Table tennis players who train alone, and coaches who want both hands free, need a machine that stands on one end of the table and throws balls across the net to the player at the other end. It is a tabletop table tennis ball launcher. One person carries it to the hall, sets it up in a few minutes and practises indoors, in the dry.

The player sets ball speed and ball rate, and starts and stops the machine, without walking round the table. Direction, height and spin are set at the machine by hand. On request the machine also spreads the balls from side to side by itself. A jammed ball must be reachable with hand tools while the machine stands on the table.

The maker is a small workshop that cuts, turns, mills, bends, welds and prints in wood, plastic and metal. It has local suppliers of mouldings, castings, extrusions, rubber, springs, circuit boards, motors and hardware.

| Item | Target or limit |
|---|---|
| Volume | 500 a year |
| Ball | 40 mm, 2.7 g |
| Table | 2,740 x 1,525 mm, net 152.5 mm high |
| Balls held | 150 |
| Ball rate | adjustable, 30 to 75 a minute |
| Ball speed | adjustable, 5 to 10 m/s |
| Spin | topspin, backspin, sidespin both ways |
| Height at which the ball leaves | 250 to 400 mm above the table |
| Elevation, set by hand | at least 10 degrees up and down |
| Direction, set by hand | at least 15 degrees each way |
| Automatic spread | at least 1.2 m wide, 2.5 m away |
| Size without hand control and cord, pointing straight ahead | at most 500 long, 320 wide, 620 mm high |
| Mass, empty | at most 4.5 kg |
| Supply | plug-in adapter, 12 V, 36 W |
| Hand control works from | 3 m away |

## Design

**What the throw asks for**

I start with the ball. At 5 m/s and 10 degrees up from about 350 mm, it passes the net, some 0.9 m away, at about 340 mm and lands near 1.8 m, ignoring air and spin. So the slow end works if the barrel can tilt.

Two driven wheels could throw a ball without spin. But two motors that run up at 1.8 A each would draw 3.6 A against the adapter's 3 A, so they would have to start one after the other, each with its own driver and dial. The head would still have to turn for sidespin. I take one wheel with a fixed pad opposite and turn the whole head about the barrel. The price is that every ball spins.

The ball rolls between wheel and pad, so it leaves at half the rim speed. For 10 m/s a 46 mm wheel needs 20 / 0.023 = 870 rad/s, or 8,300 rpm. One shot takes about 0.45 J from the wheel, half of it lost in slip. Hub and tread hold some 3 J at 9,200 rpm, so the wheel drops to about 8,500 during the shot. At 75 balls a minute that is 0.45 x 75 / 60 = 0.6 W. The 12 V can motor gives 0.011 N m x 870 = 9.6 W, so recovery is easy.

Grip decides the gap. The ball is driven over about 26 mm, which takes 0.0027 x 10² / (2 x 0.026) = 5.2 N, five sixths of it at the wheel: 4.3 N. With 38 mm between tread and pad I estimate a peak nip of 12 to 14 N. A mean of 8 N at a friction of 0.6 gives 4.8 N. That is close, so full speed needs the 38 mm gap; slotted holes let it be opened to 39.5 mm. The 1 mm rubber pad lies on 3 mm of sponge, which keeps the nip down for the 2.3 mm shaft: 14 N x 12 mm / 1.19 mm³ = 141 MPa. The fatigue strength to set against it is still to be asked of the motor's supplier.

**Getting one ball at a time out of 150**

150 balls of 33.5 cm³, packed at 55%, need 9.1 litres. A round bucket 254 mm high has about 9.8 litres above the feed disc. Dropping balls through its floor would put a pipe and a bend between bucket and turntable, where a jam is out of reach. I let the barrel leave just above the floor instead. A disc with four pockets carries balls along the wall into a feed pipe, and both unscrew from above.

Four pockets at 25 rpm give 100 balls a minute at full speed. The gearmotor's 0.5 N m is 5.5 N at the ball, 91 mm out. The pile's 4 N at a friction of 0.3 and 67 mm costs only 0.08 N m, but balls also wedge against each other. A spring-steel hood keeps the pile off the outlet, its free roller wipes stray balls off the disc, and a wire stirrer breaks bridges. Each new ball pushes the queue along the barrel, and a leaf spring in the head holds the first one clear of the wheel.

**Four ways to point it**

Turning the loaded hopper for the automatic spread would work against the friction that holds the aim. I swing only the barrel. A 10 rpm gearmotor on a bridge over the barrel root turns a crank of 6.5 mm throw, 24 mm from the pivot, which gives asin(6.5/24) = 15.7 degrees each way. A sprung pin on the shaft's flat drives the crank: 41 N x 1.5 mm plus friction is about 0.1 N m, under the gearbox's 0.15.

For direction, the hopper turns on an acetal washer on the tub's lid. Three springs of 12 N press a felt ring against the deck under the lid. Felt gives 36 x 0.5 x 0.040 = 0.7 N m and the washer 56 x 0.25 x 0.063 = 0.9, so 1.6 N m in all. The feet skid at 35 x 0.6 x 0.15 = 3 N m or more, so the hopper turns first. A pin in a slot stops it at 20 degrees.

For elevation, a collar tilts on the ball-shaped end of the feed pipe, 12 degrees each way. There the bridge still clears the bucket by about 4 mm; at 17 degrees it would touch. Barrel, drive and head weigh about 0.6 kg at 90 mm, or 0.5 N m. A thumb screw at 150 N acts 20 mm from the tilt axis, with as much friction opposite: 2 x 150 x 0.3 x 0.020 = 1.8 N m, and still 0.9 at half that friction.

For spin, the head turns 270 degrees on the barrel against an O-ring squeezed from 1.5 to 1.2 mm. A key in a groove keeps it on.

**What it stands on, and how it is made**

The muzzle height sets the storeys. Legs and shelf reach 82 mm, the tub adds 205, and the barrel axis comes to 328 mm. The tub also houses the hanging feed motor, the junction board and the slack leads.

At 500 a year I don't want tools of my own for large mouldings. Tub, lid and bucket are plain polypropylene housewares and the two boxes plain ABS ones, from a moulder's running tools; every opening is cut afterwards. The wheel's cover, some 14 g, is printed in ABS. Deck, ring, floor plate and the stand, but for its beech cross bar, are routed plywood, which takes screws where thin polypropylene can't. Barrel, feed pipe and head are turned from PVC with a 42 or 43 mm bore. The collar is aluminium, because it carries tapped holes. Bridge and straps are laser-cut steel. Feed disc, roller, washer and crank are acetal, which slides well.

I buy motors, controls, connectors and hardware. The wheel's driver limits its current to 1.8 A; with 0.3 A for the feed, 0.1 A for the sweep and up to 0.1 A for boards and lamp that makes 2.3 A, or 28 W. Resettable fuses open on a stalled wheel or feed motor. A six-core cord of 3.7 m runs to a box with two dials and a stop switch. The head's leads pass through the hollow pivot, with slack for aim and roll and in-line plugs for service.

**Building and opening it**

The stand comes first, then the tub with its board and rear panel. Bucket, ring, feed motor, lid and friction parts are joined as one unit, set on the tub and held by two side screws. Disc, hood and stirrer follow from above, and the pipe from the front, through the outlet. All their screws are undone from inside the hopper, so a jam can be cleared on the table. The feed motor's screws come out through holes in disc and hub. The head is built by itself, pushed onto the barrel and closed with the motor box and then the wheel's cover. Then the barrel is hung in the collar, and the collar pushed over the pipe.

**Check against the brief**

- Balls held: 150 not shown yet. The bucket's 9.8 litres exceed the 9.1 needed by only 7%, on an assumed packing, so the balls are to be counted in; if they don't fit, the bucket must be taller.
- Ball rate: 75 a minute takes 19 of the motor's 25 rpm if every pocket fills, but isn't shown against the drag of a full hopper; if a test falls short, the gearmotor must be a faster one with no less torque, and the currents must be added up anew. 30 a minute with a full hopper is to be tested and may be missed; I estimate that at a fixed voltage 150 balls can stall the disc below about 45 a minute. So the feed's driver senses the motor's speed from its back-EMF and raises the voltage when the pile slows it, which makes the speed board a little dearer.
- Ball speed, 5 to 10 m/s: to be tested; full speed needs the 38 mm gap.
- Spin: met, with the wheel above, below or on either side.
- Ball height: met, 328 mm level and about 294 to 362 over the tilt.
- Elevation: met, 12 degrees each way. Direction: met, 20 degrees.
- Spread: met, 2 x 2.5 x tan 15.7° = 1.4 m.
- Size: met straight ahead without the clamps, 438 x 280 x 552 mm. They may add at most 62 mm behind and 68 mm below, to be checked once they are chosen. Aimed and swept fully to one side, the head makes it some 340 mm wide.
- Mass: estimated at 3.9 kg without clamps, of which cord and leads make some 0.2 kg. That leaves 0.6 kg for the clamps; to be weighed with them.
- Supply: met in play and while the wheel runs up, 28 W. A feed jam during the run-up asks for 1.8 + 0.9 + 0.1 + 0.1 = 2.9 A until its fuse opens. With the wheel's limit at 2.1 A it would be 3.2 A, so I accept a slower run-up. That spares only 0.1 A, so the limit's scatter and the feed's stall current are to be measured, and the wheel's fuse must still open at 1.8 A.
- Control distance: met, measured from the rear panel; some 3.4 m of the cord lies outside.
- Volume: 500 a year suits these processes; not costed.
- Set-up by one person in a few minutes: to be timed once the clamps are chosen.
- Firm stand on the table: missed, as 7 N sideways at the rim starts to tip the machine. To be worked out are a level seat for a clamp on each leg, whose rear edge slopes, and a clamp that gets past the frame under the usual table tops.

Some weak spots remain. The upper part of the wheel would run in the open, so a fixed cover, held by two screws, keeps fingers and hair off it. It clears the wheel by 2 mm at the 39.5 mm gap. The muzzle has to stay open: a finger can still reach the tread some 25 mm inside, where it runs outwards. That hazard stays open: a longer muzzle, which shares the spare 62 mm of length with the clamps, has to be worked out. At either end of the sweep, a push on the barrel points straight at the crank's axis, so the crank can't slip and the gearmotor takes the load. Stops on the collar must take an outward push instead; an inward one stays on the gearmotor, whose supplier is still to be asked what its shaft bears. The feet stand 113 mm either side of the middle, so 35 x 0.113 / 0.55 = 7 N sideways at the rim starts to tip the empty machine. It should be aimed with two hands on opposite grips. One hand needs 1.6 / 0.14 = 11 N to turn it, so both legs must be clamped to the end of the table; the clamps add some mass and have to fit the usual table tops.

The model that follows still lacks the clamps, the barrel's stops and the longer muzzle. I can't release it until they are in, the suppliers have confirmed the loads on both motors' shafts, the feed has run at 30 and at 75 a minute with 150 balls and the head has thrown at 5 and at 10 m/s; the currents can be measured on the first boards.

design.py (build123d, millimetres) builds the pieces and their assembly, and ends with product, the parts list, where each made piece names the folder of its shop programs. Its other words: bodies: what moves as one, the first standing still; joins: how the copies of a body hold; joints: a tree, each at 0 in the pose drawn; after: joints that move first; holds_by: the pair that keeps a setting, or hand, or load; stops: copies that meet at the end of a range; loops: pins that close a linkage; cables: drawn only; order: each copy with the way it comes from, and how far; show: about six seconds of the product at work; comes_out: pulls right out; along: threaded on before the wire is fixed; bends: pressed aside as the other moves; carries: the load of its use; yearly: how many are made in a year; spec: the ratings, loads, sizes and flows of such a product; drives: what moves each axis; tools: tool points with their payload. Part 1 of 3:

FILE: design.py
"""Table tennis ball launcher: bucket hopper, pocket rotor, swinging barrel and one launch wheel."""
from collections import namedtuple
from math import asin, cos, degrees, hypot, radians, sin, sqrt, tan

from build123d import *

BALL = 40  # ITTF ball
PITCH = {2.5: 0.45, 3: 0.5, 4: 0.7, 5: 0.8}
CLEAR = {2.5: 2.9, 3: 3.4, 4: 4.5}  # ISO 273 medium
ST29, ST29_PILOT, ST29_CLEAR = 2.9, 2.2, 3.2  # ISO 7049 tapping screws
ST35, ST35_PILOT, ST35_CLEAR = 3.5, 2.5, 3.8
GROOVED_D, GROOVED_L = 4, 14  # ISO 8745 grooved pins
DRAFT = 1  # of the small mouldings and of the ribs and lugs of the tub
ROOT_R = 0.6  # in the inside corners of mouldings
Spring = namedtuple("Spring", "wire outer coils free fitted")

# Stand
BOARD_T, STAND_IN, FOOT_D, FOOT_H = 18, 104, 14, 2
LEG_TOP, LEG_BACK, LEG_FRONT, LEG_TOE = 73, -109, 140, 7
LEG_BACK_BOW, LEG_FRONT_BOW = (-95, 39), (106, 43)
ARCH_TOP, ARCH_BACK, ARCH_FRONT, ARCH_R = 27, (-63, -50), (85, 60), 7
FEET_X = (-90, 118)
CHEEK_L, CHEEK_H, CHEEK_R = 130, 65, 10
SHELF_W, SHELF_T, SHELF_IN, SHELF_PLAY, REBATE_R = 88, 9, 8, 0.2, 3.5
DOWEL_D = 8
DOWEL_L, DOWEL_X, DOWEL_HOLE = 36, 56, 20
BAR_AT, BAR_W, BAR_T, BAR_TILT = (109, 30), 34, 20, 43

# Tub and lid
WALL = 2
TUB_Z, TUB_H, TUB_W, TUB_DRAFT, TUB_R, TUB_HEEL = LEG_TOP + SHELF_T, 205, 200, 3.3, 30, 15
TUB_SLOPE = tan(radians(TUB_DRAFT))
TUB_MOUTH, TUB_MOUTH_R = TUB_W + 2 * TUB_H * TUB_SLOPE, TUB_R + TUB_H * TUB_SLOPE
TUB_RIM_H, RIM_RIB_T, RIM_RIB_GAP = 14, 1.5, 8
LUG_W, LUG_H, LUG_OUT = 8, 62, 2
TUB_SCREWS = [(x, y) for x in (-30, 30) for y in (-70, 70)]
LID_Z, LID_H, LID_W, LID_R, LID_DRAFT, LID_EDGE = TUB_Z + TUB_H + WALL, 23, 242, 48, 5, 3
LID_SLOPE = tan(radians(LID_DRAFT))
LID_BEAD, LID_BEAD_H, LID_RIB_W = 1, 2, 6
FIELD_W, FIELD_R, FIELD_DEEP, FIELD_DRAFT = 186, 22, 4, 30
FIELD_Z = LID_Z - FIELD_DEEP
DECK_T, DECK_W, DECK_R, DECK_WINDOW, DECK_WINDOW_AT = 9, 216, 38, 36, 72  # 1 mm clear of the tub all round
LID_PLAY, LID_SCREW_HOLE = 0.5, 4.5  # between skirt and rim; the wide holes in the tub let the screws find the deck
DECK_Z = FIELD_Z - WALL - DECK_T
DECK_SCREWS = [(x, y) for x in (-80, 80) for y in (-80, 80)]
LID_SCREW_Z = DECK_Z + DECK_T / 2

# Rear panel; places on it are (toward -y, up) from its middle
PANEL_W, PANEL_H, PANEL_T, PANEL_R, PANEL_Z = 132, 96, 3, 4, 192
PANEL_SCREWS = [(u, v) for u in (-59, 59) for v in (-41, 41)]
JACK_AT, ROCKER_AT, FUSE_AT, GLAND_AT = (-42, 32), (-42, 3), (-42, -28), (14, -38)
JACK_M, FUSE_M, GLAND_M, ROCKER_CUT = 8, 12, 8, (13, 19.3)  # 5.5 x 2.1 jack, 5 x 20 fuse holder, KCD1 rocker
PANEL_ROOM, PANEL_ROOM_SMALL = 25, 18
CORD_D, LEAD_D, WIRE_D, CORE_D = 5, 3, 1.8, 1.2

# Boards
PCB_T, PCB_R, SPACER_H, SPACER_D = 1.6, 2, 5, 6
JUNCTION_L, JUNCTION_W = 66, 44
JUNCTION_HOLES = [(x, y) for x in (-28, 28) for y in (-17, 17)]
JUNCTION_PLUGS = {"supply": (2, -14, 14), "cord": (6, -10, -14), "wheel": (2, 14, 14), "sweep": (2, 14, -14), "feed": (2, 1, 14)}
SPEED_L, SPEED_W = 100, 38
SPEED_HOLES = [(x, y) for x in (-45, 45) for y in (-14, 14)]
SPEED_PLUGS = {"cord": (6, 30, -13), "wheel": (3, 30, 13), "feed": (3, -4, 13), "run": (3, -33, -13), "lamp": (2, -34, 13)}
XH_PITCH, XH_W, XH_H = 2.5, 5.75, 9.8  # JST XH header with its plug

# Turntable
THRUST_D, THRUST_T = 168, 1
RING_Z, RING_D, RING_T = FIELD_Z + THRUST_T, 176, 12
SLEEVE_D, SLEEVE_BORE, SLEEVE_IN, SLEEVE_PLAY = 70, 54, 1, 0.5
SLEEVE_SCREWS = [(31 * cos(radians(a)), 31 * sin(radians(a))) for a in (90, 210, 330)]
FELT_D, FELT_T, FELT_SQUEEZE, RETAINER_FLOAT = 88, 3, 0.05, 1  # the retainer floats clear of the sleeve, so the springs alone press the felt
SLEEVE_Z = DECK_Z - FELT_T + RETAINER_FLOAT
SLEEVE_H = RING_Z + SLEEVE_IN - SLEEVE_Z
RETAINER_D, RETAINER_BORE, RETAINER_T, RETAINER_KEY = 112, 50, 2, 7  # the heads of the sleeve screws key it
RETAINER_Z = DECK_Z - FELT_T + FELT_SQUEEZE - RETAINER_T
AIM_SPRING = Spring(wire=0.7, outer=6, coils=4, free=11, fitted=8)
AIM_SPRINGS = [(-x, -y) for x, y in SLEEVE_SCREWS]
STOP_R, STOP_SLOT, STOP_ANGLE, AIM = 48, 5, 157.5, 20
CHANNEL_W, CHANNEL_DEEP, CHANNEL_ANGLE = 8, 8, 30

# Bucket
BUCKET_Z, BUCKET_H, BUCKET_FOOT_R, BUCKET_TOP_R, BUCKET_HEEL = RING_Z + RING_T, 254, 111, 129, 7
BUCKET_SLOPE = (BUCKET_TOP_R - BUCKET_FOOT_R) / BUCKET_H
RIM_R, RIM_H, RIM_EDGE, GRIP_R, GRIP_ARC, GRIP_AT = 137, 14, 1.5, 140, 45, 10
BARREL_Z = BUCKET_Z + 30
BUCKET_HOLE, OUTLET_PLAY, OUTLET_FROM = 40, 0.2, 100

# Feed
FLOOR_Z, FLOOR_D, FLOOR_T, FLOOR_HOLE = BUCKET_Z + WALL, 206, 6.5, 13
M3_SINK, WOOD_SINK = 6.8, 7.1
FLOOR_SCREWS = [(58 * cos(radians(a)), 58 * sin(radians(a))) for a in (55, 135, 225, 305)]
GEAR_D, GEAR_L, GEAR_MOTOR_D, GEAR_MOTOR_L, GEAR_BOSS = 37, 27, 34.5, 30, (12, 6)
GEAR_SHAFT, GEAR_SHAFT_L, GEAR_FLAT, GEAR_CIRCLE = 6, 21, 2.5, 15.5  # 37 mm gearmotor: 6 mm D shaft, M3 on a 31 mm circle
GEAR_SCREWS = [(GEAR_CIRCLE * cos(radians(a)), GEAR_CIRCLE * sin(radians(a))) for a in (45, 135, 225, 315)]
HUB_Z, HUB_D, HUB_H, FLANGE_D, FLANGE_T, POST_D, HUB_L, HUB_BORE_L = FLOOR_Z + FLOOR_T + 1, 20, 12, 44, 4, 12, 76, 16
HUB_SET_Z, STIRRER_Z = 6, 66
ROTOR_Z, ROTOR_D, ROTOR_T = HUB_Z + HUB_H + FLANGE_T, 200, 6
POCKETS, POCKET_R, POCKET_AT, FLANK, FLANK_R, TOOTH_R = 4, 22, 89, 45, 100, 4
ROTOR_SCREWS = [(13.5 * cos(radians(a)), 13.5 * sin(radians(a))) for a in (60, 180, 300)]
STIRRER_D, STIRRER_TAIL, STIRRER_ARM, STIRRER_TIP, STIRRER_BEND, STIRRER_R = 2, 8, 12, 20, 70, 10  # more than a ball clear of hood and roller, so it can't wedge one
ACCESS_AT, ACCESS_D = (GEAR_CIRCLE * cos(radians(120)), GEAR_CIRCLE * sin(radians(120))), 7.5  # the feed motor's screws come out through rotor and hub
HOOD_T, HOOD_BEND, HOOD_R, HOOD_FRONT, HOOD_EDGE_Y, HOOD_SCREWS_X = 0.8, 3.2, 109, 64, 14, (91, 102)
WIPER_D, WIPER_BORE, WIPER_X, WIPER_Y, WIPER_PLAY = 8, 3.2, 54, (-89, -37), 0.5
EAR_X, EAR_W, EAR_R = 60, 5, 3  # the ears hang behind the roller and reach forward to its axle, so loose balls meet only the roller
WIPER_Z = FLOOR_Z + FLOOR_T + BALL + 0.8 + WIPER_D / 2  # just clear of a ball in its pocket

# Feed pipe; its origin is the middle of the ball end on which the collar tilts
TILT_X = 136
TILT, TILT_HOLE = 12, 4.3  # the tips of the tilt screws turn in these holes
PIPE_D, PIPE_BORE, PIPE_FROM, PIPE_NECK_X, PIPE_END, KNUCKLE_R = 58, 43, 66 - TILT_X, -20, 4.5, 28
PIPE_FOOT, PIPE_SEAT, WINDOW_END, WINDOW_Z, WINDOW_R = FLOOR_Z - BARREL_Z, 28.5, 113 - TILT_X, (-21.2, 20.5), 6.5  # the window ends beyond the bucket's wall
COMB_W, COMB_END = 10, ROTOR_D / 2 + 4 - TILT_X
PIPE_SCREWS_X, PIPE_WELL_D, PIPE_WELL_Z = (72, 82), 6.5, -24.5  # undone from the hopper, through the pipe's roof, to free the rotor
INSERT_D, INSERT_L, INSERT_FLANGE, INSERT_WELL = 4.5, 6, (7, 1), (7.5, 4.5)  # their nuts in the ring

# Collar, bridge and sweep drive, measured from the tilt pivot
LEAD_IN = 0.5
COLLAR_D, COLLAR_BACK, COLLAR_FRONT = 64, -13, 19.5
COLLAR_BORE, COLLAR_MOUTH, COLLAR_FLAT = 2 * KNUCKLE_R + 0.2, 3, 31.5  # four flats seat the straps and the bridge
PIPE_NECK_R = round(COLLAR_BORE / 2 * cos(radians(TILT)) + (COLLAR_BACK + COLLAR_MOUTH) * sin(radians(TILT)), 2)  # the tapered mouth lies flat on it and stops the tilt
CLAMP_LEAN, CLAMP_ROUND, CLAMP_HEAD = 10, 45, (12, 5)  # the elevation clamp points at the middle of the ball end
CLAMP_M, CLAMP_L, CLAMP_TIP = 5, 25, (3.5, 0.8)  # finger tight, 150 N, it holds 1.8 N m against the 0.5 of the head's weight
SWEEP_X, CRANK_X = 24, 48
CRANK_THROW = 6.5
SWEEP = degrees(asin(CRANK_THROW / (CRANK_X - SWEEP_X)))
STRAP_W, STRAP_T, STRAP_BACK, STRAP_SCREWS_X = 14, 2, -10, (3, 14)
PIN_D, PIN_H, JOURNAL_D, JOURNAL_L, JOURNAL_PLAY = 8, 5.3, 6, 4, 0.1
BRIDGE_BACK, BRIDGE_FRONT, BRIDGE_TOP, BRIDGE_FOOT, BRIDGE_T, BRIDGE_BEND = -4.5, 17.5, 58, -7, 2, 2
BRIDGE_SCREW_X, BRIDGE_RELIEF, TONGUE_W, TONGUE_END_R = 8, 1.5, 34, 6
BRIDGE_PIN_X, BRIDGE_PIN_D, BRIDGE_PIN_L = 14, 2.5, 6  # with the tilt screw in its close hole, the pin sets the bridge level
BRIDGE_IN = COLLAR_FLAT + 0.05
PEAR_H, PEAR_FRONT, PEAR_REAR, PEAR_EARS, PEAR_FLANGE, PEAR_BOSS = 20, (6, 18), (-14, 16), (-34, 28), 1, (9, 1.5)
PEAR_SHAFT, PEAR_SHAFT_L, PEAR_FLAT = 5, 20, 2
CRANK_D, CRANK_T, CRANK_Z, CRANK_EDGE = 46, 8, 37.5, 1.2
# The crank slips at 0.1 N m, under the gearbox's rating, when the barrel is pushed: a sprung pin on the shaft's flat drives it
PLUNGER_D, PLUNGER_L, CRANK_SET_M, CRANK_SET_L = 4, 6, 5, 6
CRANK_SPRING = Spring(wire=0.8, outer=4, coils=6, free=10.5, fitted=8.5)

# Barrel, measured from the sweep pivot
BORE, NECK_D, SOCKET_D = 42, 48, 52  # 1 1/2 inch PVC pipe and socket
BARREL_BACK, BARREL_STEP, BARREL_END, FUNNEL = -9, 26, 82, (5, 2.5)
TILLER_X, TILLER_D, TILLER_TOP_D, TILLER_Z, TILLER_H = CRANK_X - SWEEP_X, 24, 22, 23, 13.5
SLOT_W, SLOT_DEEP, SLOT_OVER = GROOVED_D + 0.1, 6.5, 1
TILLER_FLAT, TILLER_FOOT_H, TILLER_FOOT_R = 10, 3.2, 5.5  # the flat of its foot lines the slot up with the barrel
ROLL_RING, ROLL_RING_X, ROLL_GROOVE = (45.5, 1.5), 72, (45.8, 2.2)  # ISO 3601 O-ring, squeezed 20% and fitted with silicone grease
KEY_GROOVE, KEY_W, KEY_Y, KEY_ROOT_R, KEY_SLOT = (45, 2.7), 8, 23, 2.2, (3, 14)
ROLL, DOG_R, DOG_W, DOG_L, DOG_ARC = (-90, 180), 22.05, 4, 3, (30, 60)  # the dog on the barrel's end stops the roll

# Head, measured from the barrel axis under the wheel
WHEEL_X = 263
HEAD_X = WHEEL_X - TILT_X - SWEEP_X
HEAD_BACK, HEAD_FRONT, HEAD_PLAY = -36, 35, 0.2
HEAD_SEAT = BARREL_END - HEAD_X + HEAD_PLAY
WHEEL_D, WHEEL_W, TREAD_T = 46, 14, 4
TREAD_BORE, WHEEL_LIP = 34, (1, 0.75)  # the tread is stretched 12% onto the hub, between two lips
PINCH, PAD_T, SPONGE_T, PAD_PROUD, PAD_W, PAD_X = 38, 1, 3, 1.5, 14, (-14, 16)  # the ball sinks 0.9 into the sponge, which keeps the nip to 12 N
PAD_Z = -BORE / 2 + PAD_PROUD - PAD_T
SPONGE_Z = PAD_Z - SPONGE_T
WHEEL_Z = PAD_Z + PAD_T + PINCH + WHEEL_D / 2
WHEEL_SLOT_W, WHEEL_SLOT_X, WHEEL_SLOT_R = 17, (-21, 23), 6.5
WHEEL_BORE = 2.2  # pressed on the knurled shaft
BOX_W, BOX_Z, BOX_Y, BOX_DEEP, BOX_R, BOX_EDGE = 52, (-31, 64), 9.5, 62, 4, 3
BOX_SCREWS = [*[(s, 19, -24.5) for s in (-1, 1)], (-1, 27.5, -12)]  # side, y, z; the last stands beside the key
COVER_SCREWS = [(s, 15.5, 33) for s in (-1, 1)]  # they hold the wheel's cover and the box
BOX_LEAD_Y, GROMMET_HOLE, BOX_SADDLE_R = 48, 6, SOCKET_D / 2 + 0.3
KEY_X = round(-BOX_W / 2 + WALL / 2 + (KEY_Y - BOX_Y) * tan(radians(DRAFT)), 1)
BLOCK_W, BLOCK_Z, BLOCK_R = 47.5, (-28.75, 61.75), 3  # at its front; it tapers with the box, 0.2 clear all round
BLOCK_FRONT, BLOCK_WEB, BLOCK_BACK, BLOCK_STEP, THROAT_W = 12, 19.5, 31, 24, 28.5
BLOCK_PIN_X, BLOCK_PIN_D, BLOCK_PIN_L, BLOCK_PIN_Y = 19.5, 3, 8, 22.7  # places the block on the tube
PLATE_W, PLATE_H, PLATE_T, PLATE_SCREW_X, PLATE_SHIFT = 46, 30, 2, 18.5, 1.5  # the shift opens the pinch
COVER_PLAY, COVER_Y, COVER_TAB = 0.1, (-12, 12.5), (21, 40)  # the tabs reach along the box to y = 21, up to z = 40
COVER_IN, COVER_TOP = BOX_W / 2 + COVER_PLAY, WHEEL_Z + PLATE_SHIFT + WHEEL_D / 2 + 2  # inside; 2 mm clear of the wheel at the widest pinch
CAN_D, CAN_L, CAN_BOSS, CAN_SHAFT, CAN_SHAFT_L, CAN_SCREWS = 27.7, 38, (10, 2.5), 2.3, 16, 8  # 385 can motor
LEAF_T, LEAF_W, LEAF_BEND, LEAF_ROOT, LEAF_KNEE, LEAF_TIP_Y = 0.4, 7, 2, 22.5, 14.5, 17
LEAF_ANGLES, LEAF_TAIL, LEAF_BAR, LEAF_WINDOW_X, LEAF_WINDOW_W, LEAF_WINDOW_R = (30, 80), 3, 42, (-18.5, 16), 10, 3.5
LEAF_SCREWS = [(LEAF_ROOT - LEAF_W / 2, s * 17) for s in (-1, 1)]

# Control box; places on its face are (right, up) from the middle
CASE_L, CASE_H, CASE_DEEP, CASE_R, CASE_AT, CASE_TURN = 126, 46, 50, 2.5, (29, -244), 13
CASE_BLOCK, CASE_CORE, CASE_SCREW_DEEP = 9, 4, 16
CASE_SCREWS = [(u, v) for u in (-58.5, 58.5) for v in (-18.5, 18.5)]
FACE_L, FACE_H, FACE_T = 120, 44, 1
CONTROL_V, CONTROL_PITCH, CONTROL_U = -4, 36.5, -4.5
DIALS = {"feed": (CONTROL_U, CONTROL_V), "wheel": (CONTROL_U + CONTROL_PITCH, CONTROL_V)}
SWITCH_AT, LAMP_AT = (CONTROL_U - CONTROL_PITCH, CONTROL_V), (-33, 15)
POT_M, POT_SHAFT, POT_TAB, POT_TAB_D, LAMP_D = 7, 6, 7.8, 3, 3  # 16 mm potentiometers and rotary switch
CONTROLS = [*DIALS.values(), SWITCH_AT]
SWITCH_STEP, SWITCH_TICK_R, SWITCH_KNOB = 30, (8.5, 11), (12, 11, 12)  # stop, run, run with sweep
DIAL_TURN, TICKS, TICK_R = 150, 11, (12, 14.5)
KNOB_D, KNOB_TOP_D, KNOB_H, KNOB_FLUTES = 20, 18, 15, 18
CASE_CORD = (-2, -30)  # height and depth of the cord's entry

UP, DOWN = (0, 0, 1), (0, 0, -1)
FORE, AFT, FAR, NEAR = (1, 0, 0), (-1, 0, 0), (0, 1, 0), (0, -1, 0)
ON_BASE = (Align.CENTER, Align.CENTER, Align.MIN)
HANGING = (Align.CENTER, Align.CENTER, Align.MAX)
Drilling = namedtuple("Drilling", "at way d depth thread reamed", defaults=[0, False])


def frame(at, way):
    """The place whose z axis points along way."""
    return Plane(at, z_dir=way).location


def drill(holes):
    """Cuts plain and tapped holes into the part that is being built."""
    for h in holes:
        with Locations(frame(h.at, h.way)):
            Cylinder((h.d - PITCH[h.d] if h.thread else h.d) / 2, h.depth, align=ON_BASE, mode=Mode.SUBTRACT)
            if h.thread:
                Cylinder(h.d / 2, h.thread, align=ON_BASE, mode=Mode.SUBTRACT)


def half_section(points, axis=Axis.Z):
    """A sketch to revolve, from (along the axis, radius) corners."""
    with BuildSketch(Plane.XZ) as sketch:
        with BuildLine():
            Polyline([(r, a) if axis == Axis.Z else (a, r) for a, r in points], close=True)
        make_face()
    return sketch.sketch


def rounded(x, y, r):
    """A rounded rectangle between the limits x and y."""
    with BuildSketch() as sketch:
        with Locations((sum(x) / 2, sum(y) / 2)):
            RectangleRounded(x[1] - x[0], y[1] - y[0], r)
    return sketch.sketch


def drafted(width, height, r, z0, z1, slope, plane=Plane.XY):
    """Two sections to loft: a rounded rectangle at z0 that grows by slope a side up to z1."""
    sections = []
    for z in (z0, z1):
        grow = (z - z0) * slope
        with BuildSketch(plane.offset(z)) as sketch:
            RectangleRounded(width + 2 * grow, height + 2 * grow, r + grow)
        sections.append(sketch.sketch)
    return sections


def edges_at(builder, z):
    """The edges that lie level at the height z."""
    return builder.edges().filter_by(lambda e: all(abs((e @ t).Z - z) < 1e-3 for t in (0, 0.5, 1)))


def polar(r, angle):
    return r * cos(radians(angle)), r * sin(radians(angle))


# ---------------------------------------------------------------- stand
LEG_HOLES = [Drilling((x, LEG_TOP, BOARD_T / 2), NEAR, DOWEL_D, DOWEL_HOLE) for x in (-DOWEL_X, DOWEL_X)]
CHEEK_HOLES = [Drilling((x, 0, BOARD_T / 2), FAR, DOWEL_D, DOWEL_HOLE) for x in (-DOWEL_X, DOWEL_X)]
BAR_HOLES = [Drilling((0, 0, s * STAND_IN), (0, 0, -s), DOWEL_D, DOWEL_HOLE) for s in (-1, 1)]


def leg_outline():
    with BuildSketch() as sketch:
        with BuildLine():
            Polyline((LEG_FRONT, LEG_TOE), (LEG_FRONT, FOOT_H), (ARCH_FRONT[0], FOOT_H), (ARCH_FRONT[1], ARCH_TOP),
                     (ARCH_BACK[1], ARCH_TOP), (ARCH_BACK[0], FOOT_H), (LEG_BACK, FOOT_H))
            ThreePointArc((LEG_BACK, FOOT_H), LEG_BACK_BOW, (-CHEEK_L / 2, LEG_TOP))
            Line((-CHEEK_L / 2, LEG_TOP), (CHEEK_L / 2, LEG_TOP))
            ThreePointArc((CHEEK_L / 2, LEG_TOP), LEG_FRONT_BOW, (LEG_FRONT, LEG_TOE))
        make_face()
        fillet(sketch.vertices().filter_by_position(Axis.Y, ARCH_TOP - 1, ARCH_TOP + 1), ARCH_R)
    return sketch.sketch


def make_leg():
    with BuildPart() as leg:
        extrude(leg_outline(), BOARD_T, dir=UP)
        drill([Drilling((*BAR_AT, 0), UP, DOWEL_D, BOARD_T), *LEG_HOLES])
    return leg.part


def cheek_outline():
    with BuildSketch() as sketch:
        Rectangle(CHEEK_L, CHEEK_H, align=(Align.CENTER, Align.MIN))
        fillet(sketch.vertices().group_by(Axis.Y)[-1], CHEEK_R)
    return sketch.sketch


def cheek_rebate():
    half = SHELF_W / 2 + REBATE_R
    return rounded((-half, half), (-2 * REBATE_R, SHELF_T + SHELF_PLAY), REBATE_R)


def make_cheek():
    with BuildPart() as cheek:
        extrude(cheek_outline(), BOARD_T)
        extrude(Plane.XY.offset(BOARD_T) * cheek_rebate(), -SHELF_IN, mode=Mode.SUBTRACT)  # houses the shelf
        drill(CHEEK_HOLES)
    return cheek.part


def make_shelf():
    with BuildPart() as shelf:
        Box(SHELF_W, 2 * (STAND_IN + SHELF_IN), SHELF_T, align=ON_BASE)
        drill(Drilling((*p, 0), UP, CLEAR[4], SHELF_T) for p in TUB_SCREWS)
        drill(Drilling((*p, 0), UP, ST29_PILOT, SHELF_T) for p in JUNCTION_HOLES)
    return shelf.part


def make_cross_bar():
    with BuildPart() as bar:
        Box(BAR_W, BAR_T, 2 * STAND_IN)
        drill(BAR_HOLES)
    return bar.part


# ---------------------------------------------------------------- tub, lid and rear panel
LID_ROOM_W, LID_ROOM_R = LID_W - 2 * WALL + 2 * WALL * LID_SLOPE, LID_R - WALL + WALL * LID_SLOPE
TUB_RIM_W, TUB_RIM_R = LID_ROOM_W - 2 * LID_PLAY, LID_ROOM_R - LID_PLAY
LID_SCREW_Y = LID_W / 2 + (LID_Z - LID_SCREW_Z) * LID_SLOPE
REAR_WALL = Plane((-TUB_W / 2 - (PANEL_Z - TUB_Z) * TUB_SLOPE, 0, PANEL_Z - TUB_Z), x_dir=NEAR,
                  z_dir=(-cos(radians(TUB_DRAFT)), 0, -sin(radians(TUB_DRAFT))))
TUB_HOLES = [
    *[Drilling((*p, WALL), DOWN, CLEAR[4], WALL + 2) for p in TUB_SCREWS],
    *[Drilling((*p, WALL), DOWN, ST29_CLEAR, WALL + 2) for p in JUNCTION_HOLES],
    *[Drilling((0, s * LID_SCREW_Y, LID_SCREW_Z - TUB_Z), (0, -s, 0), LID_SCREW_HOLE, 15) for s in (-1, 1)],
    *[Drilling(tuple(REAR_WALL.from_local_coords((*p, 0))), tuple(-REAR_WALL.z_dir), d, 12)
      for p, d in [*[(p, CLEAR[3]) for p in PANEL_SCREWS], (JACK_AT, PANEL_ROOM_SMALL), (ROCKER_AT, PANEL_ROOM), (FUSE_AT, PANEL_ROOM), (GLAND_AT, PANEL_ROOM_SMALL)]]]
LID_HOLES = [
    *[Drilling((*p, -FIELD_DEEP), DOWN, ST29_CLEAR, WALL + 2) for p in DECK_SCREWS],
    *[Drilling((0, s * (LID_SCREW_Y + 1), LID_SCREW_Z - LID_Z), (0, -s, 0), ST29_CLEAR, 6) for s in (-1, 1)]]
DECK_HOLES = [Drilling((0, s * DECK_W / 2, DECK_T / 2), (0, -s, 0), ST29_PILOT, 15) for s in (-1, 1)]
STOP_AT = polar(STOP_R, STOP_ANGLE)
DECK_WINDOWS = [polar(DECK_WINDOW_AT, a) for a in range(0, 360, 45)]


def tub_moulding():
    """The plain houseware tub, before it is drilled."""
    with BuildPart() as rim:
        loft(drafted(TUB_RIM_W, TUB_RIM_W, TUB_RIM_R, TUB_H, TUB_H - TUB_RIM_H, -LID_SLOPE))
        fillet(edges_at(rim, TUB_H), 2 * ROOT_R)
        loft(drafted(TUB_RIM_W - 2 * WALL, TUB_RIM_W - 2 * WALL, TUB_RIM_R - WALL, TUB_H - WALL, TUB_H - TUB_RIM_H, -LID_SLOPE), mode=Mode.SUBTRACT)
    with BuildPart() as tub:
        loft(drafted(TUB_W, TUB_W, TUB_R, 0, TUB_H, TUB_SLOPE))
        fillet(tub.edges().group_by(Axis.Z)[0], TUB_HEEL)
        add(rim)
        fillet(edges_at(tub, TUB_H - WALL), ROOT_R)
        with BuildSketch(Plane.XY.offset(TUB_H - WALL / 2)):  # ribs that carry the rim beside each lid screw
            with GridLocations(RIM_RIB_GAP, TUB_MOUTH + 5, 2, 2):
                Rectangle(RIM_RIB_T, 8)
        extrude(amount=WALL - TUB_RIM_H, taper=DRAFT)
        corner = (TUB_MOUTH / 2 - TUB_MOUTH_R) * sqrt(2) + TUB_MOUTH_R
        for angle in range(45, 360, 90):  # stacking lugs
            sections = []
            for drop in (WALL / 2, LUG_H):
                with BuildSketch(Plane.XY.offset(TUB_H - drop)) as lug:
                    with PolarLocations(corner - drop * TUB_SLOPE + LUG_OUT - 3, 1, angle):
                        Rectangle(6, LUG_W - 2 * drop * tan(radians(DRAFT)))
                sections.append(lug.sketch)
            loft(sections)
        grow = WALL * TUB_SLOPE - WALL
        with BuildPart(mode=Mode.SUBTRACT) as room:
            loft(drafted(TUB_W + 2 * grow, TUB_W + 2 * grow, TUB_R + grow, WALL, TUB_H + 1, TUB_SLOPE))
            fillet(room.edges().group_by(Axis.Z)[0], TUB_HEEL - WALL)
    return tub.part


def make_tub():
    with BuildPart() as tub:
        add(tub_moulding())
        drill(TUB_HOLES)
    return tub.part


def lid_moulding():
    """The plain houseware lid; z = 0 is its top."""
    field = tan(radians(FIELD_DRAFT))
    with BuildPart() as lid:
        loft(drafted(LID_W, LID_W, LID_R, 0, -LID_H, -LID_SLOPE))
        fillet(lid.edges().group_by(Axis.Z)[-1], LID_EDGE)
        grow = (LID_H - LID_BEAD_H) * LID_SLOPE + LID_BEAD
        loft(drafted(LID_W + 2 * grow, LID_W + 2 * grow, LID_R + grow, LID_BEAD_H - LID_H, -LID_H, -LID_SLOPE))
        fillet(edges_at(lid, LID_BEAD_H - LID_H), 0.4 * LID_BEAD)
        loft(drafted(FIELD_W, FIELD_W, FIELD_R, -FIELD_DEEP, 1, field), mode=Mode.SUBTRACT)
        fillet(edges_at(lid, -FIELD_DEEP), 2 * ROOT_R)
        corner = (LID_W / 2 - LID_R) * sqrt(2) + LID_R
        for angle in range(45, 360, 90):  # thumb ribs
            sections = []
            for drop in (LID_EDGE + 1, LID_H - 1):
                with BuildSketch(Plane.XY.offset(-drop)) as rib:
                    with PolarLocations(corner + drop * LID_SLOPE - 0.1, 1, angle):
                        Rectangle(1.8, LID_RIB_W + 2 * drop * LID_SLOPE)
                sections.append(rib.sketch)
            loft(sections)
        with BuildPart(mode=Mode.SUBTRACT) as room:
            loft(drafted(LID_ROOM_W, LID_ROOM_W, LID_ROOM_R, -WALL, -LID_H - 1, -LID_SLOPE))
            loft(drafted(FIELD_W + WALL, FIELD_W + WALL, FIELD_R + WALL / 2, -FIELD_DEEP - WALL, 0, field), mode=Mode.SUBTRACT)
            fillet(edges_at(room, -WALL), ROOT_R)
    return lid.part


def make_lid():
    with BuildPart() as lid:
        add(lid_moulding())
        drill([Drilling((0, 0, 0), DOWN, SLEEVE_D + 2 * SLEEVE_PLAY, LID_H), *LID_HOLES])
    return lid.part


def make_deck():
    with BuildPart() as deck:
        with BuildSketch():
            RectangleRounded(DECK_W, DECK_W, DECK_R)
            Circle((SLEEVE_D + SLEEVE_PLAY) / 2, mode=Mode.SUBTRACT)
            with Locations(DECK_WINDOWS):
                Circle(DECK_WINDOW / 2, mode=Mode.SUBTRACT)
        extrude(amount=DECK_T)
        drill([*[Drilling((*p, 0), UP, ST29_PILOT, DECK_T) for p in DECK_SCREWS], *DECK_HOLES])
        drill([Drilling((*STOP_AT, 0), UP, GROOVED_D, DECK_T)])
    return deck.part


def make_rear_panel():
    with BuildPart() as panel:
        with BuildSketch():
            RectangleRounded(PANEL_W, PANEL_H, PANEL_R)
            with Locations(PANEL_SCREWS):
                Circle(CLEAR[3] / 2, mode=Mode.SUBTRACT)
            for at, thread in ((JACK_AT, JACK_M), (FUSE_AT, FUSE_M), (GLAND_AT, GLAND_M)):
                with Locations(at):
                    Circle(thread / 2 + 0.15, mode=Mode.SUBTRACT)
            with Locations(ROCKER_AT):
                Rectangle(*ROCKER_CUT, mode=Mode.SUBTRACT)
        extrude(amount=PANEL_T)
    return panel.part


def bare_board(length, width, holes):
    with BuildPart() as board:
        with BuildSketch():
            RectangleRounded(length, width, PCB_R)
            with Locations(holes):
                Circle(ST29_CLEAR / 2, mode=Mode.SUBTRACT)
        extrude(amount=PCB_T)
    return board.part


def make_junction_board():
    return bare_board(JUNCTION_L, JUNCTION_W, JUNCTION_HOLES)


def make_speed_board():
    return bare_board(SPEED_L, SPEED_W, SPEED_HOLES)


# ---------------------------------------------------------------- turntable
def flat_ring(outside, bore, thickness):
    with BuildPart() as ring:
        with BuildSketch():
            Circle(outside / 2)
            Circle(bore / 2, mode=Mode.SUBTRACT)
        extrude(amount=thickness)
    return ring.part


def make_thrust_washer():
    return flat_ring(THRUST_D, SLEEVE_D + SLEEVE_PLAY, THRUST_T)


def make_friction_felt():
    return flat_ring(FELT_D, SLEEVE_D + SLEEVE_PLAY, FELT_T)


def make_ring():
    with BuildPart() as ring:
        Cylinder(RING_D / 2, RING_T, align=ON_BASE)
        drill([Drilling((0, 0, 0), UP, BUCKET_HOLE, RING_T), Drilling((0, 0, 0), UP, SLEEVE_D + 0.2, SLEEVE_IN)])
        with BuildSketch():  # channel for the leads of the head
            Rectangle(RING_D, CHANNEL_W, rotation=CHANNEL_ANGLE, align=(Align.MIN, Align.CENTER))
        extrude(amount=CHANNEL_DEEP, mode=Mode.SUBTRACT)
        drill(Drilling((*p, 0), UP, ST35_PILOT, RING_T) for p in FLOOR_SCREWS + SLEEVE_SCREWS)
        for x in PIPE_SCREWS_X:
            drill([Drilling((x, 0, 0), UP, INSERT_D - 0.1, RING_T), Drilling((x, 0, 0), UP, *INSERT_WELL)])
    return ring.part


SLEEVE_OUTSIDE = [(0, SLEEVE_D / 2), (SLEEVE_H - LEAD_IN, SLEEVE_D / 2), (SLEEVE_H, SLEEVE_D / 2 - LEAD_IN)]
SLEEVE_INSIDE = [(SLEEVE_H, SLEEVE_BORE / 2 + 1), (SLEEVE_H - 1, SLEEVE_BORE / 2), (0, SLEEVE_BORE / 2)]
SLEEVE_HOLES = [*[Drilling((*p, SLEEVE_H), DOWN, ST35_CLEAR, SLEEVE_H + 2) for p in SLEEVE_SCREWS], *[Drilling((*p, 0), UP, 3, 12.5, 10.5) for p in AIM_SPRINGS]]


def make_pivot_sleeve():
    with BuildPart() as sleeve:
        revolve(half_section(SLEEVE_OUTSIDE + SLEEVE_INSIDE))
        drill(SLEEVE_HOLES)
    return sleeve.part


def make_retainer():
    half = AIM - degrees((STOP_SLOT - GROOVED_D) / 2 / STOP_R)
    with BuildPart() as retainer:
        with BuildSketch():
            Circle(RETAINER_D / 2)
            Circle(RETAINER_BORE / 2, mode=Mode.SUBTRACT)
            with Locations(SLEEVE_SCREWS):
                Circle(RETAINER_KEY / 2, mode=Mode.SUBTRACT)
            with Locations(AIM_SPRINGS):
                Circle(CLEAR[3] / 2, mode=Mode.SUBTRACT)
            SlotArc(CenterArc((0, 0), STOP_R, STOP_ANGLE - half, 2 * half, mode=Mode.PRIVATE), STOP_SLOT, mode=Mode.SUBTRACT)
        extrude(amount=RETAINER_T)
    return retainer.part


def coil(spring):
    return flat_ring(spring.outer, spring.outer - 2 * spring.wire, spring.fitted)


def make_aim_spring():
    return coil(AIM_SPRING)


# ---------------------------------------------------------------- bucket and feed
BUCKET_HOLES = [Drilling((*p, WALL), DOWN, d, depth) for p, d, depth in [
    ((0, 0), BUCKET_HOLE, 16), *[(p, ST35_CLEAR, 4) for p in FLOOR_SCREWS], *[((x, 0), CLEAR[3], 4) for x in PIPE_SCREWS_X]]]


def rim_outline(inset):
    """The bucket's rim with its four grips."""
    with BuildSketch() as sketch:
        with BuildLine():
            for k in range(4):
                mid = GRIP_AT + 90 * k
                half, ramp = GRIP_ARC / 2 - degrees(inset / GRIP_R) / 2, 1.5
                grip = CenterArc((0, 0), GRIP_R - inset, mid - half, 2 * half)
                land = CenterArc((0, 0), RIM_R - inset, mid + half + ramp, 90 - 2 * (half + ramp))
                Line(grip @ 1, land @ 0)
                Line(land @ 1, polar(GRIP_R - inset, mid + 90 - half))
        make_face()
    return sketch.sketch


def bucket_moulding():
    """The plain houseware bucket, before it is drilled."""
    lean = RIM_H * tan(radians(2 * DRAFT))
    foot, top = Plane.XY.offset(BUCKET_H - RIM_H), Plane.XY.offset(BUCKET_H)
    with BuildPart() as bucket:
        loft([foot * rim_outline(0), top * rim_outline(lean)], ruled=True)
        chamfer(bucket.edges().group_by(Axis.Z)[-1], RIM_EDGE / 2)
        loft([foot * rim_outline(WALL), top.offset(-WALL) * rim_outline(WALL + lean)], ruled=True, mode=Mode.SUBTRACT)
        with BuildSketch(Plane.XZ) as section:
            with BuildLine():
                Polyline((0, 0), (BUCKET_FOOT_R, 0), (BUCKET_TOP_R, BUCKET_H), (0, BUCKET_H), close=True)
            make_face()
            fillet(section.vertices().sort_by_distance((BUCKET_FOOT_R, 0))[0], BUCKET_HEEL)
        revolve()
        fillet(edges_at(bucket, BUCKET_H - WALL), ROOT_R)
        with BuildSketch(Plane.XZ) as section:
            with BuildLine():
                Polyline((0, WALL), (BUCKET_FOOT_R + WALL * BUCKET_SLOPE - WALL, WALL), (BUCKET_TOP_R + BUCKET_SLOPE - WALL, BUCKET_H + 1), (0, BUCKET_H + 1), close=True)
            make_face()
            fillet(section.vertices().sort_by_distance((BUCKET_FOOT_R, 0))[0], BUCKET_HEEL - WALL)
        revolve(mode=Mode.SUBTRACT)
    return bucket.part


def outlet_outline():
    """The hole for the feed pipe, about the barrel axis: its flat clocks the pipe."""
    with BuildSketch() as sketch:
        Circle(PIPE_D / 2 + OUTLET_PLAY)
        with Locations((0, PIPE_FOOT)):
            Rectangle(PIPE_D, PIPE_D, align=(Align.CENTER, Align.MAX), mode=Mode.SUBTRACT)
        fillet(sketch.vertices().group_by(Axis.Y)[0], WINDOW_R)
    return sketch.sketch


def make_bucket():
    with BuildPart() as bucket:
        add(bucket_moulding())
        drill(BUCKET_HOLES)
        extrude(Plane((OUTLET_FROM, 0, BARREL_Z - BUCKET_Z), x_dir=FAR, z_dir=FORE) * outlet_outline(), PIPE_D / 2, dir=FORE, mode=Mode.SUBTRACT)
    return bucket.part


def floor_outline():
    half = sqrt((PIPE_D / 2) ** 2 - (PIPE_FOOT + FLOOR_T) ** 2) + 0.5
    with BuildSketch() as sketch:
        Circle(FLOOR_D / 2)
        add(rounded((TILT_X + PIPE_FROM - 2, FLOOR_D), (-half, half), REBATE_R), mode=Mode.SUBTRACT)
    return sketch.sketch


def make_floor_plate():
    with BuildPart() as plate:
        extrude(floor_outline(), FLOOR_T)
        with Locations((0, 0, FLOOR_T)):
            Hole(FLOOR_HOLE / 2)
            with Locations(GEAR_SCREWS):
                CounterSinkHole(CLEAR[3] / 2, M3_SINK / 2, counter_sink_angle=90)
            with Locations(FLOOR_SCREWS):
                CounterSinkHole(ST35_CLEAR / 2, WOOD_SINK / 2, counter_sink_angle=90)
    return plate.part


HUB_FLANGE_Z = HUB_H + FLANGE_T
HUB_BOSS = [(0, HUB_D / 2 - LEAD_IN), (LEAD_IN, HUB_D / 2), (HUB_H, HUB_D / 2), (HUB_H, FLANGE_D / 2)]
HUB_POST = [(HUB_FLANGE_Z, FLANGE_D / 2), (HUB_FLANGE_Z, POST_D / 2), (HUB_L - 1, POST_D / 2), (HUB_L, POST_D / 2 - 1)]
HUB_HOLES = [*[Drilling((*p, HUB_FLANGE_Z), DOWN, 3, FLANGE_T + 3, FLANGE_T + 1) for p in ROTOR_SCREWS],
             Drilling((*ACCESS_AT, HUB_FLANGE_Z), DOWN, ACCESS_D, FLANGE_T + 3),
             Drilling((HUB_D / 2, 0, HUB_SET_Z), AFT, 4, HUB_D / 2 + 1, HUB_D / 2 - 1),
             Drilling((POST_D / 2, 0, STIRRER_Z), AFT, STIRRER_D + 0.1, POST_D + 2),
             Drilling((0, 0, HUB_L), DOWN, 4, 15, 11)]


def make_rotor_hub():
    with BuildPart() as hub:
        revolve(half_section([(0, 0), *HUB_BOSS, *HUB_POST, (HUB_L, 0)]))
        drill([Drilling((0, 0, 0), UP, GEAR_SHAFT, HUB_BORE_L), *HUB_HOLES])
    return hub.part


ROTOR_HOLES = [Drilling((*p, ROTOR_T), DOWN, CLEAR[3], ROTOR_T + 2) for p in ROTOR_SCREWS]


def rotor_outline():
    """Turns anticlockwise. The curved flank behind each pocket meets the bucket wall and the catcher at 45 degrees, and cams the ball out."""
    touch = Vector(POCKET_AT, 0) - Vector(*polar(POCKET_R, 90 - FLANK))
    with BuildSketch() as pocket:
        with BuildLine():
            ThreePointArc((POCKET_AT, POCKET_R), (POCKET_AT - POCKET_R, 0), touch)
            flank = JernArc(touch, polar(1, -FLANK), FLANK_R, -30)
            Polyline(flank @ 1, (ROTOR_D, POCKET_R), (POCKET_AT, POCKET_R))
        make_face()
    with BuildSketch() as disc:
        Circle(ROTOR_D / 2)
        with PolarLocations(0, POCKETS):
            add(pocket.sketch, mode=Mode.SUBTRACT)
        fillet([v for v in disc.vertices() if hypot(v.X, v.Y) > ROTOR_D / 2 - 0.1], TOOTH_R)
        Circle(POST_D / 2 + 0.1, mode=Mode.SUBTRACT)
        with Locations(ACCESS_AT):
            Circle(ACCESS_D / 2, mode=Mode.SUBTRACT)
    return disc.sketch


def make_rotor():
    with BuildPart() as rotor:
        extrude(rotor_outline(), ROTOR_T)
        drill(ROTOR_HOLES)
    return rotor.part


def make_stirrer():
    with BuildPart() as stirrer:
        with BuildLine(Plane.XZ) as path:
            arm = Line((-STIRRER_TAIL, 0), (STIRRER_ARM, 0))
            bend = JernArc(arm @ 1, arm % 1, STIRRER_R, STIRRER_BEND)
            PolarLine(bend @ 1, STIRRER_TIP, STIRRER_BEND)
        with BuildSketch(Plane.YZ.offset(-STIRRER_TAIL)):
            Circle(STIRRER_D / 2)
        sweep(path=path.line)
    return stirrer.part


KNUCKLE_X = -sqrt(KNUCKLE_R ** 2 - PIPE_NECK_R ** 2)
KNUCKLE_END_R = sqrt(KNUCKLE_R ** 2 - PIPE_END ** 2)
PIPE_INSIDE = [(PIPE_END, PIPE_BORE / 2 + LEAD_IN), (PIPE_END - LEAD_IN, PIPE_BORE / 2), (PIPE_FROM, PIPE_BORE / 2)]
PIPE_SEAT_END = HOOD_R + WINDOW_R - TILT_X
COMB_Z = ROTOR_Z + ROTOR_T / 2 - BARREL_Z
PIPE_HOLES = [*[Drilling((0, s * KNUCKLE_R, 0), (0, -s, 0), TILT_HOLE, 10) for s in (-1, 1)],
              *[Drilling((x - TILT_X, 0, PIPE_FOOT), UP, CLEAR[3], 6) for x in PIPE_SCREWS_X],
              *[Drilling((x - TILT_X, 0, PIPE_SEAT), DOWN, 3, 10, 8) for x in HOOD_SCREWS_X]]


def pipe_window():
    return rounded((PIPE_FROM - 3 * WINDOW_R, WINDOW_END), WINDOW_Z, WINDOW_R)


def pipe_comb():
    return rounded((PIPE_FROM - COMB_W, COMB_END), (COMB_Z - COMB_W / 2, COMB_Z + COMB_W / 2), 4.5)


def pipe_seat():
    return rounded((PIPE_FROM - 3 * WINDOW_R, PIPE_SEAT_END), (PIPE_SEAT, PIPE_SEAT + 3 * WINDOW_R), WINDOW_R)


def make_feed_pipe():
    """The balls come in through the window; the far wall is the catcher, and the rotor passes through its comb."""
    with BuildPart() as pipe:
        with BuildSketch(Plane.XZ):
            with BuildLine():
                Polyline((PIPE_END, KNUCKLE_END_R), *PIPE_INSIDE, (PIPE_FROM, PIPE_D / 2), (PIPE_NECK_X, PIPE_D / 2), (PIPE_NECK_X, PIPE_NECK_R), (KNUCKLE_X, PIPE_NECK_R))
                ThreePointArc((KNUCKLE_X, PIPE_NECK_R), (0, KNUCKLE_R), (PIPE_END, KNUCKLE_END_R))
            make_face()
        revolve(axis=Axis.X)
        with Locations((PIPE_NECK_X + 1, 0, PIPE_FOOT)):
            Box(-PIPE_FROM, PIPE_D, 5, align=(Align.MAX, Align.CENTER, Align.MAX), mode=Mode.SUBTRACT)
        extrude(Plane.XZ * pipe_window(), PIPE_D, dir=NEAR, mode=Mode.SUBTRACT)
        extrude(Plane.XZ * pipe_comb(), PIPE_D, dir=FAR, mode=Mode.SUBTRACT)
        extrude(Plane.XZ * pipe_seat(), PIPE_D, both=True, mode=Mode.SUBTRACT)
        drill(Drilling((x - TILT_X, 0, PIPE_WELL_Z), UP, PIPE_WELL_D, PIPE_D) for x in PIPE_SCREWS_X)
        drill(PIPE_HOLES)
    return pipe.part


HOOD_Z = BARREL_Z + PIPE_SEAT
EARS_Y = (WIPER_Y[0] - WIPER_PLAY, WIPER_Y[1] + WIPER_PLAY)  # their inner faces
TONGUE_Y = (EARS_Y[0] + HOOD_BEND, EARS_Y[1] - HOOD_BEND)
EAR_L = HOOD_Z - HOOD_BEND - WIPER_Z  # from the bend to the axle


def hood_top():
    """The flat that roofs the outlet, with the tongue between the ears."""
    with BuildSketch() as sketch:
        Circle(HOOD_R)
        with Locations((HOOD_FRONT, TONGUE_Y[0])):
            Rectangle(HOOD_R, HOOD_EDGE_Y - TONGUE_Y[0], align=(Align.MIN, Align.MIN), mode=Mode.INTERSECT)
        with Locations((EAR_X - EAR_W / 2, TONGUE_Y[0])):
            Rectangle(HOOD_FRONT - EAR_X + EAR_W / 2, TONGUE_Y[1] - TONGUE_Y[0], align=(Align.MIN, Align.MIN))
        fillet(sketch.vertices().group_by(Axis.Y)[-1], 3)
        with Locations([(x, 0) for x in HOOD_SCREWS_X]):
            Circle(CLEAR[3] / 2, mode=Mode.SUBTRACT)
    return sketch.sketch


def ear_outline():
    """About the axle; the bend begins EAR_L above it."""
    with BuildSketch() as sketch:
        with Locations((0, EAR_L)):
            Rectangle(EAR_X + EAR_W / 2 - WIPER_X, EAR_L + EAR_R, align=(Align.MIN, Align.MAX))
        fillet(sketch.vertices().group_by(Axis.Y)[0].sort_by(Axis.X)[-1], EAR_R)
        Circle(EAR_R)
        Circle(WIPER_BORE / 2, mode=Mode.SUBTRACT)
    return sketch.sketch


def make_hood():
    """A leaf spring that carries the wiper roller: it lifts off a ball that is caught half way into its pocket."""
    with BuildPart() as hood:
        extrude(hood_top(), HOOD_T, dir=UP)
        for side, root, face in zip((-1, 1), TONGUE_Y, EARS_Y):
            with BuildSketch(Plane.YZ.offset(EAR_X)):
                with BuildLine():
                    CenterArc((root, -HOOD_BEND), HOOD_BEND + HOOD_T / 2, 90, -90 * side)
                trace(line_width=HOOD_T)
            extrude(amount=EAR_W / 2, both=True)
            extrude(Plane((WIPER_X, face, WIPER_Z - HOOD_Z), x_dir=FORE, z_dir=NEAR) * ear_outline(), HOOD_T, dir=(0, side, 0))
    return hood.part


WIPER_L = WIPER_Y[1] - WIPER_Y[0]
WIPER_OUTSIDE = [(0, WIPER_D / 2 - 1), (1, WIPER_D / 2), (WIPER_L - 1, WIPER_D / 2), (WIPER_L, WIPER_D / 2 - 1)]


def make_wiper_roller():
    """Wipes loose balls off the rotor before the outlet. It turns freely, so a ball can't lock against it."""
    with BuildPart() as roller:
        revolve(half_section([(0, WIPER_BORE / 2), *WIPER_OUTSIDE, (WIPER_L, WIPER_BORE / 2)]))
    return roller.part


# ---------------------------------------------------------------- collar and sweep drive
COLLAR_OUTSIDE = [(COLLAR_FRONT, COLLAR_D / 2 - 1), (COLLAR_FRONT - 1, COLLAR_D / 2), (COLLAR_BACK + 1, COLLAR_D / 2), (COLLAR_BACK, COLLAR_D / 2 - 1)]
COLLAR_INSIDE = [(COLLAR_BACK, COLLAR_BORE / 2 + COLLAR_MOUTH * tan(radians(TILT))), (COLLAR_BACK + COLLAR_MOUTH, COLLAR_BORE / 2), (COLLAR_FRONT, COLLAR_BORE / 2)]
CLAMP_WAY = (-sin(radians(CLAMP_LEAN)), *polar(cos(radians(CLAMP_LEAN)), CLAMP_ROUND))
COLLAR_HOLES = [h for s in (-1, 1) for h in (
    Drilling((0, s * COLLAR_FLAT, 0), (0, -s, 0), 4, 8, 6),
    Drilling((BRIDGE_SCREW_X, s * COLLAR_FLAT, 0), (0, -s, 0), 3, 7, 5),
    Drilling((BRIDGE_PIN_X, s * COLLAR_FLAT, 0), (0, -s, 0), BRIDGE_PIN_D - 0.02, 6, reamed=True),
    *[Drilling((x, 0, s * COLLAR_FLAT), (0, 0, -s), 3, 7, 5) for x in STRAP_SCREWS_X])]
COLLAR_HOLES.append(Drilling(tuple(33 * v for v in CLAMP_WAY), tuple(-v for v in CLAMP_WAY), CLAMP_M, 10, 8))


def groove(x, width, d0, d1):
    """The section of a groove round the x axis."""
    return half_section([(x - width / 2, d0 / 2), (x + width / 2, d0 / 2), (x + width / 2, d1 / 2), (x - width / 2, d1 / 2)], Axis.X)


def make_collar():
    with BuildPart() as collar:
        revolve(half_section(COLLAR_OUTSIDE + COLLAR_INSIDE, Axis.X), Axis.X)
        with Locations(Plane.YZ), PolarLocations(COLLAR_FLAT + 1, 4):
            Box(2, COLLAR_D, COLLAR_D, mode=Mode.SUBTRACT)
        drill(COLLAR_HOLES)
    return collar.part


def make_pivot_strap():
    with BuildPart() as strap:
        with BuildSketch():
            add(rounded((STRAP_BACK, SWEEP_X), (-STRAP_W / 2, STRAP_W / 2), 1))
            with Locations((SWEEP_X - STRAP_W / 2, 0)):
                Rectangle(STRAP_W, STRAP_W)
            with Locations((SWEEP_X, 0)):
                Circle(STRAP_W / 2)
            with Locations([(x, 0) for x in (*STRAP_SCREWS_X, SWEEP_X)]):
                Circle(CLEAR[3] / 2, mode=Mode.SUBTRACT)
        extrude(amount=STRAP_T)
    return strap.part


JOURNAL_R = (JOURNAL_D - JOURNAL_PLAY) / 2
PIN_OUTSIDE = [(0, PIN_D / 2), (PIN_H, PIN_D / 2), (PIN_H, JOURNAL_R), (PIN_H + JOURNAL_L - LEAD_IN, JOURNAL_R), (PIN_H + JOURNAL_L, JOURNAL_R - LEAD_IN)]


def make_pivot_pin():
    with BuildPart() as pin:
        revolve(half_section([(0, 0), *PIN_OUTSIDE, (PIN_H + JOURNAL_L, 0)]))
        drill([Drilling((0, 0, 0), UP, 3, PIN_H + JOURNAL_L, PIN_H + JOURNAL_L)])
    return pin.part


BRIDGE_FLAT, BRIDGE_OUT = BRIDGE_IN - BRIDGE_BEND, BRIDGE_IN + BRIDGE_T

BRIDGE_HOLES = [Drilling((x, s * BRIDGE_OUT, 0), (0, -s, 0), d, BRIDGE_T + 3, reamed=reamed) for s in (-1, 1)
                for x, d, reamed in ((0, 4.2, False), (BRIDGE_SCREW_X, CLEAR[3], False), (BRIDGE_PIN_X, BRIDGE_PIN_D + 0.02, True))]


def bridge_top():
    """The flat between the bends, with the tongue that carries the motor and the relief that clears the bucket."""
    tip = CRANK_X + PEAR_EARS[1]
    with BuildSketch() as sketch:
        with BuildLine():
            side = [(BRIDGE_BACK, BRIDGE_FLAT), (BRIDGE_FRONT, BRIDGE_FLAT), (BRIDGE_FRONT, TONGUE_W / 2), (CRANK_X + PEAR_FRONT[0] + 8, TONGUE_W / 2), (tip, TONGUE_END_R)]
            Polyline(side)
            Polyline([(x, -y) for x, y in side])
            ThreePointArc(side[-1], (tip + TONGUE_END_R - 1, 0), (tip, -TONGUE_END_R))
            ThreePointArc(side[0], (BRIDGE_BACK + BRIDGE_RELIEF, 0), (BRIDGE_BACK, -BRIDGE_FLAT))
        make_face()
        with Locations((CRANK_X, 0)):
            Circle(PEAR_BOSS[0] / 2 + 0.15, mode=Mode.SUBTRACT)
        with Locations([(CRANK_X + x, 0) for x in PEAR_EARS]):
            Circle(CLEAR[3] / 2, mode=Mode.SUBTRACT)
    return sketch.sketch


def make_bridge():
    with BuildPart() as bridge:
        extrude(Plane.XY.offset(BRIDGE_TOP) * bridge_top(), BRIDGE_T, dir=DOWN)
        with BuildSketch(Plane.YZ.offset(BRIDGE_BACK)) as leg:
            with BuildLine():
                bend = CenterArc((BRIDGE_FLAT, BRIDGE_TOP - BRIDGE_T - BRIDGE_BEND), BRIDGE_BEND + BRIDGE_T / 2, 90, -90)
                Line(bend @ 1, (BRIDGE_IN + BRIDGE_T / 2, BRIDGE_FOOT))
            trace(line_width=BRIDGE_T)
            mirror(about=Plane.YZ)
        extrude(amount=BRIDGE_FRONT - BRIDGE_BACK, dir=FORE)
        drill(BRIDGE_HOLES)
    return bridge.part


CRANK_OUTSIDE = [(0, CRANK_D / 2 - CRANK_EDGE), (CRANK_EDGE, CRANK_D / 2), (CRANK_T - CRANK_EDGE, CRANK_D / 2), (CRANK_T, CRANK_D / 2 - CRANK_EDGE)]
CRANK_HOLES = [Drilling((-CRANK_THROW, 0, CRANK_T), DOWN, GROOVED_D, CRANK_T + 2),
               Drilling((0, CRANK_D / 2, CRANK_T / 2), NEAR, CRANK_SET_M, CRANK_D / 2, CRANK_SET_L + 2.5)]


def make_crank_disc():
    with BuildPart() as disc:
        revolve(half_section([(0, PEAR_SHAFT / 2), *CRANK_OUTSIDE, (CRANK_T, PEAR_SHAFT / 2 + LEAD_IN), (CRANK_T - LEAD_IN, PEAR_SHAFT / 2)]))
        drill(CRANK_HOLES)
    return disc.part


def make_crank_spring():
    return coil(CRANK_SPRING)


# ---------------------------------------------------------------- barrel
BARREL_OUTSIDE = [(BARREL_BACK, SOCKET_D / 2 - LEAD_IN), (BARREL_BACK + LEAD_IN, SOCKET_D / 2), (BARREL_STEP - 1, SOCKET_D / 2), (BARREL_STEP + 2, NECK_D / 2),
                  (BARREL_END - LEAD_IN, NECK_D / 2), (BARREL_END, NECK_D / 2 - LEAD_IN), (BARREL_END + DOG_L, NECK_D / 2 - LEAD_IN)]
BARREL_INSIDE = [(BARREL_END + DOG_L, BORE / 2), (BARREL_BACK + FUNNEL[0], BORE / 2), (BARREL_BACK, BORE / 2 + FUNNEL[1])]
DOG_TRACK = (DOG_ARC[0] - ROLL[1], DOG_ARC[1] - ROLL[0])


def dog_outline(arc):
    """The dog, or its track in the head, between two angles; it is laid on the YZ plane."""
    with BuildSketch() as sketch:
        SlotArc(CenterArc((0, 0), DOG_R, arc[0], arc[1] - arc[0], mode=Mode.PRIVATE), DOG_W)
    return sketch.sketch


def tiller_foot(play=0.0):
    """The tiller's foot, or its seat in the barrel."""
    with BuildSketch() as sketch:
        Circle(TILLER_D / 2 + play)
        with Locations((-TILLER_FLAT - play, 0)):
            Rectangle(TILLER_D, 2 * TILLER_D, align=(Align.MAX, Align.CENTER), mode=Mode.SUBTRACT)
        fillet(sketch.vertices().group_by(Axis.X)[0], TILLER_FOOT_R + play)
    return sketch.sketch


def make_barrel():
    with BuildPart() as barrel:
        revolve(half_section(BARREL_OUTSIDE + BARREL_INSIDE, Axis.X), Axis.X)
        for x, (d, width) in ((ROLL_RING_X, ROLL_GROOVE), (HEAD_X + KEY_X, KEY_GROOVE)):
            revolve(groove(x, width, d, SOCKET_D), Axis.X, mode=Mode.SUBTRACT)
        with BuildSketch(Plane.YZ.offset(BARREL_END)):
            Circle(SOCKET_D / 2)
            add(dog_outline(DOG_ARC), mode=Mode.SUBTRACT)
        extrude(amount=DOG_L, mode=Mode.SUBTRACT)
        extrude(Pos(TILLER_X, 0, TILLER_Z) * tiller_foot(0.05), TILLER_H, dir=UP, mode=Mode.SUBTRACT)
        drill([Drilling((0, 0, SOCKET_D), DOWN, JOURNAL_D, 2 * SOCKET_D)])
    return barrel.part


TILLER_OUTSIDE = [(0, TILLER_D / 2), (4, TILLER_D / 2), (TILLER_H - 4, TILLER_TOP_D / 2), (TILLER_H - LEAD_IN, TILLER_TOP_D / 2), (TILLER_H, TILLER_TOP_D / 2 - LEAD_IN)]


def tiller_slot():
    with BuildSketch() as sketch:
        SlotCenterToCenter(2 * (CRANK_THROW + SLOT_OVER), SLOT_W)
    return sketch.sketch


def make_tiller():
    with BuildPart() as tiller:
        revolve(half_section([(0, 0), *TILLER_OUTSIDE, (TILLER_H, 0)]))
        extrude(Plane.XY.offset(TILLER_H) * tiller_slot(), -SLOT_DEEP, mode=Mode.SUBTRACT)
        with BuildSketch():
            Circle(TILLER_D)
            add(tiller_foot(), mode=Mode.SUBTRACT)
        extrude(amount=TILLER_FOOT_H, mode=Mode.SUBTRACT)
    return tiller.part


# ---------------------------------------------------------------- head
HEAD_OUTSIDE = [(HEAD_BACK, SOCKET_D / 2 - LEAD_IN), (HEAD_BACK + LEAD_IN, SOCKET_D / 2), (HEAD_FRONT - 1, SOCKET_D / 2), (HEAD_FRONT, SOCKET_D / 2 - 1)]
HEAD_SOCKET_R = (NECK_D + HEAD_PLAY) / 2
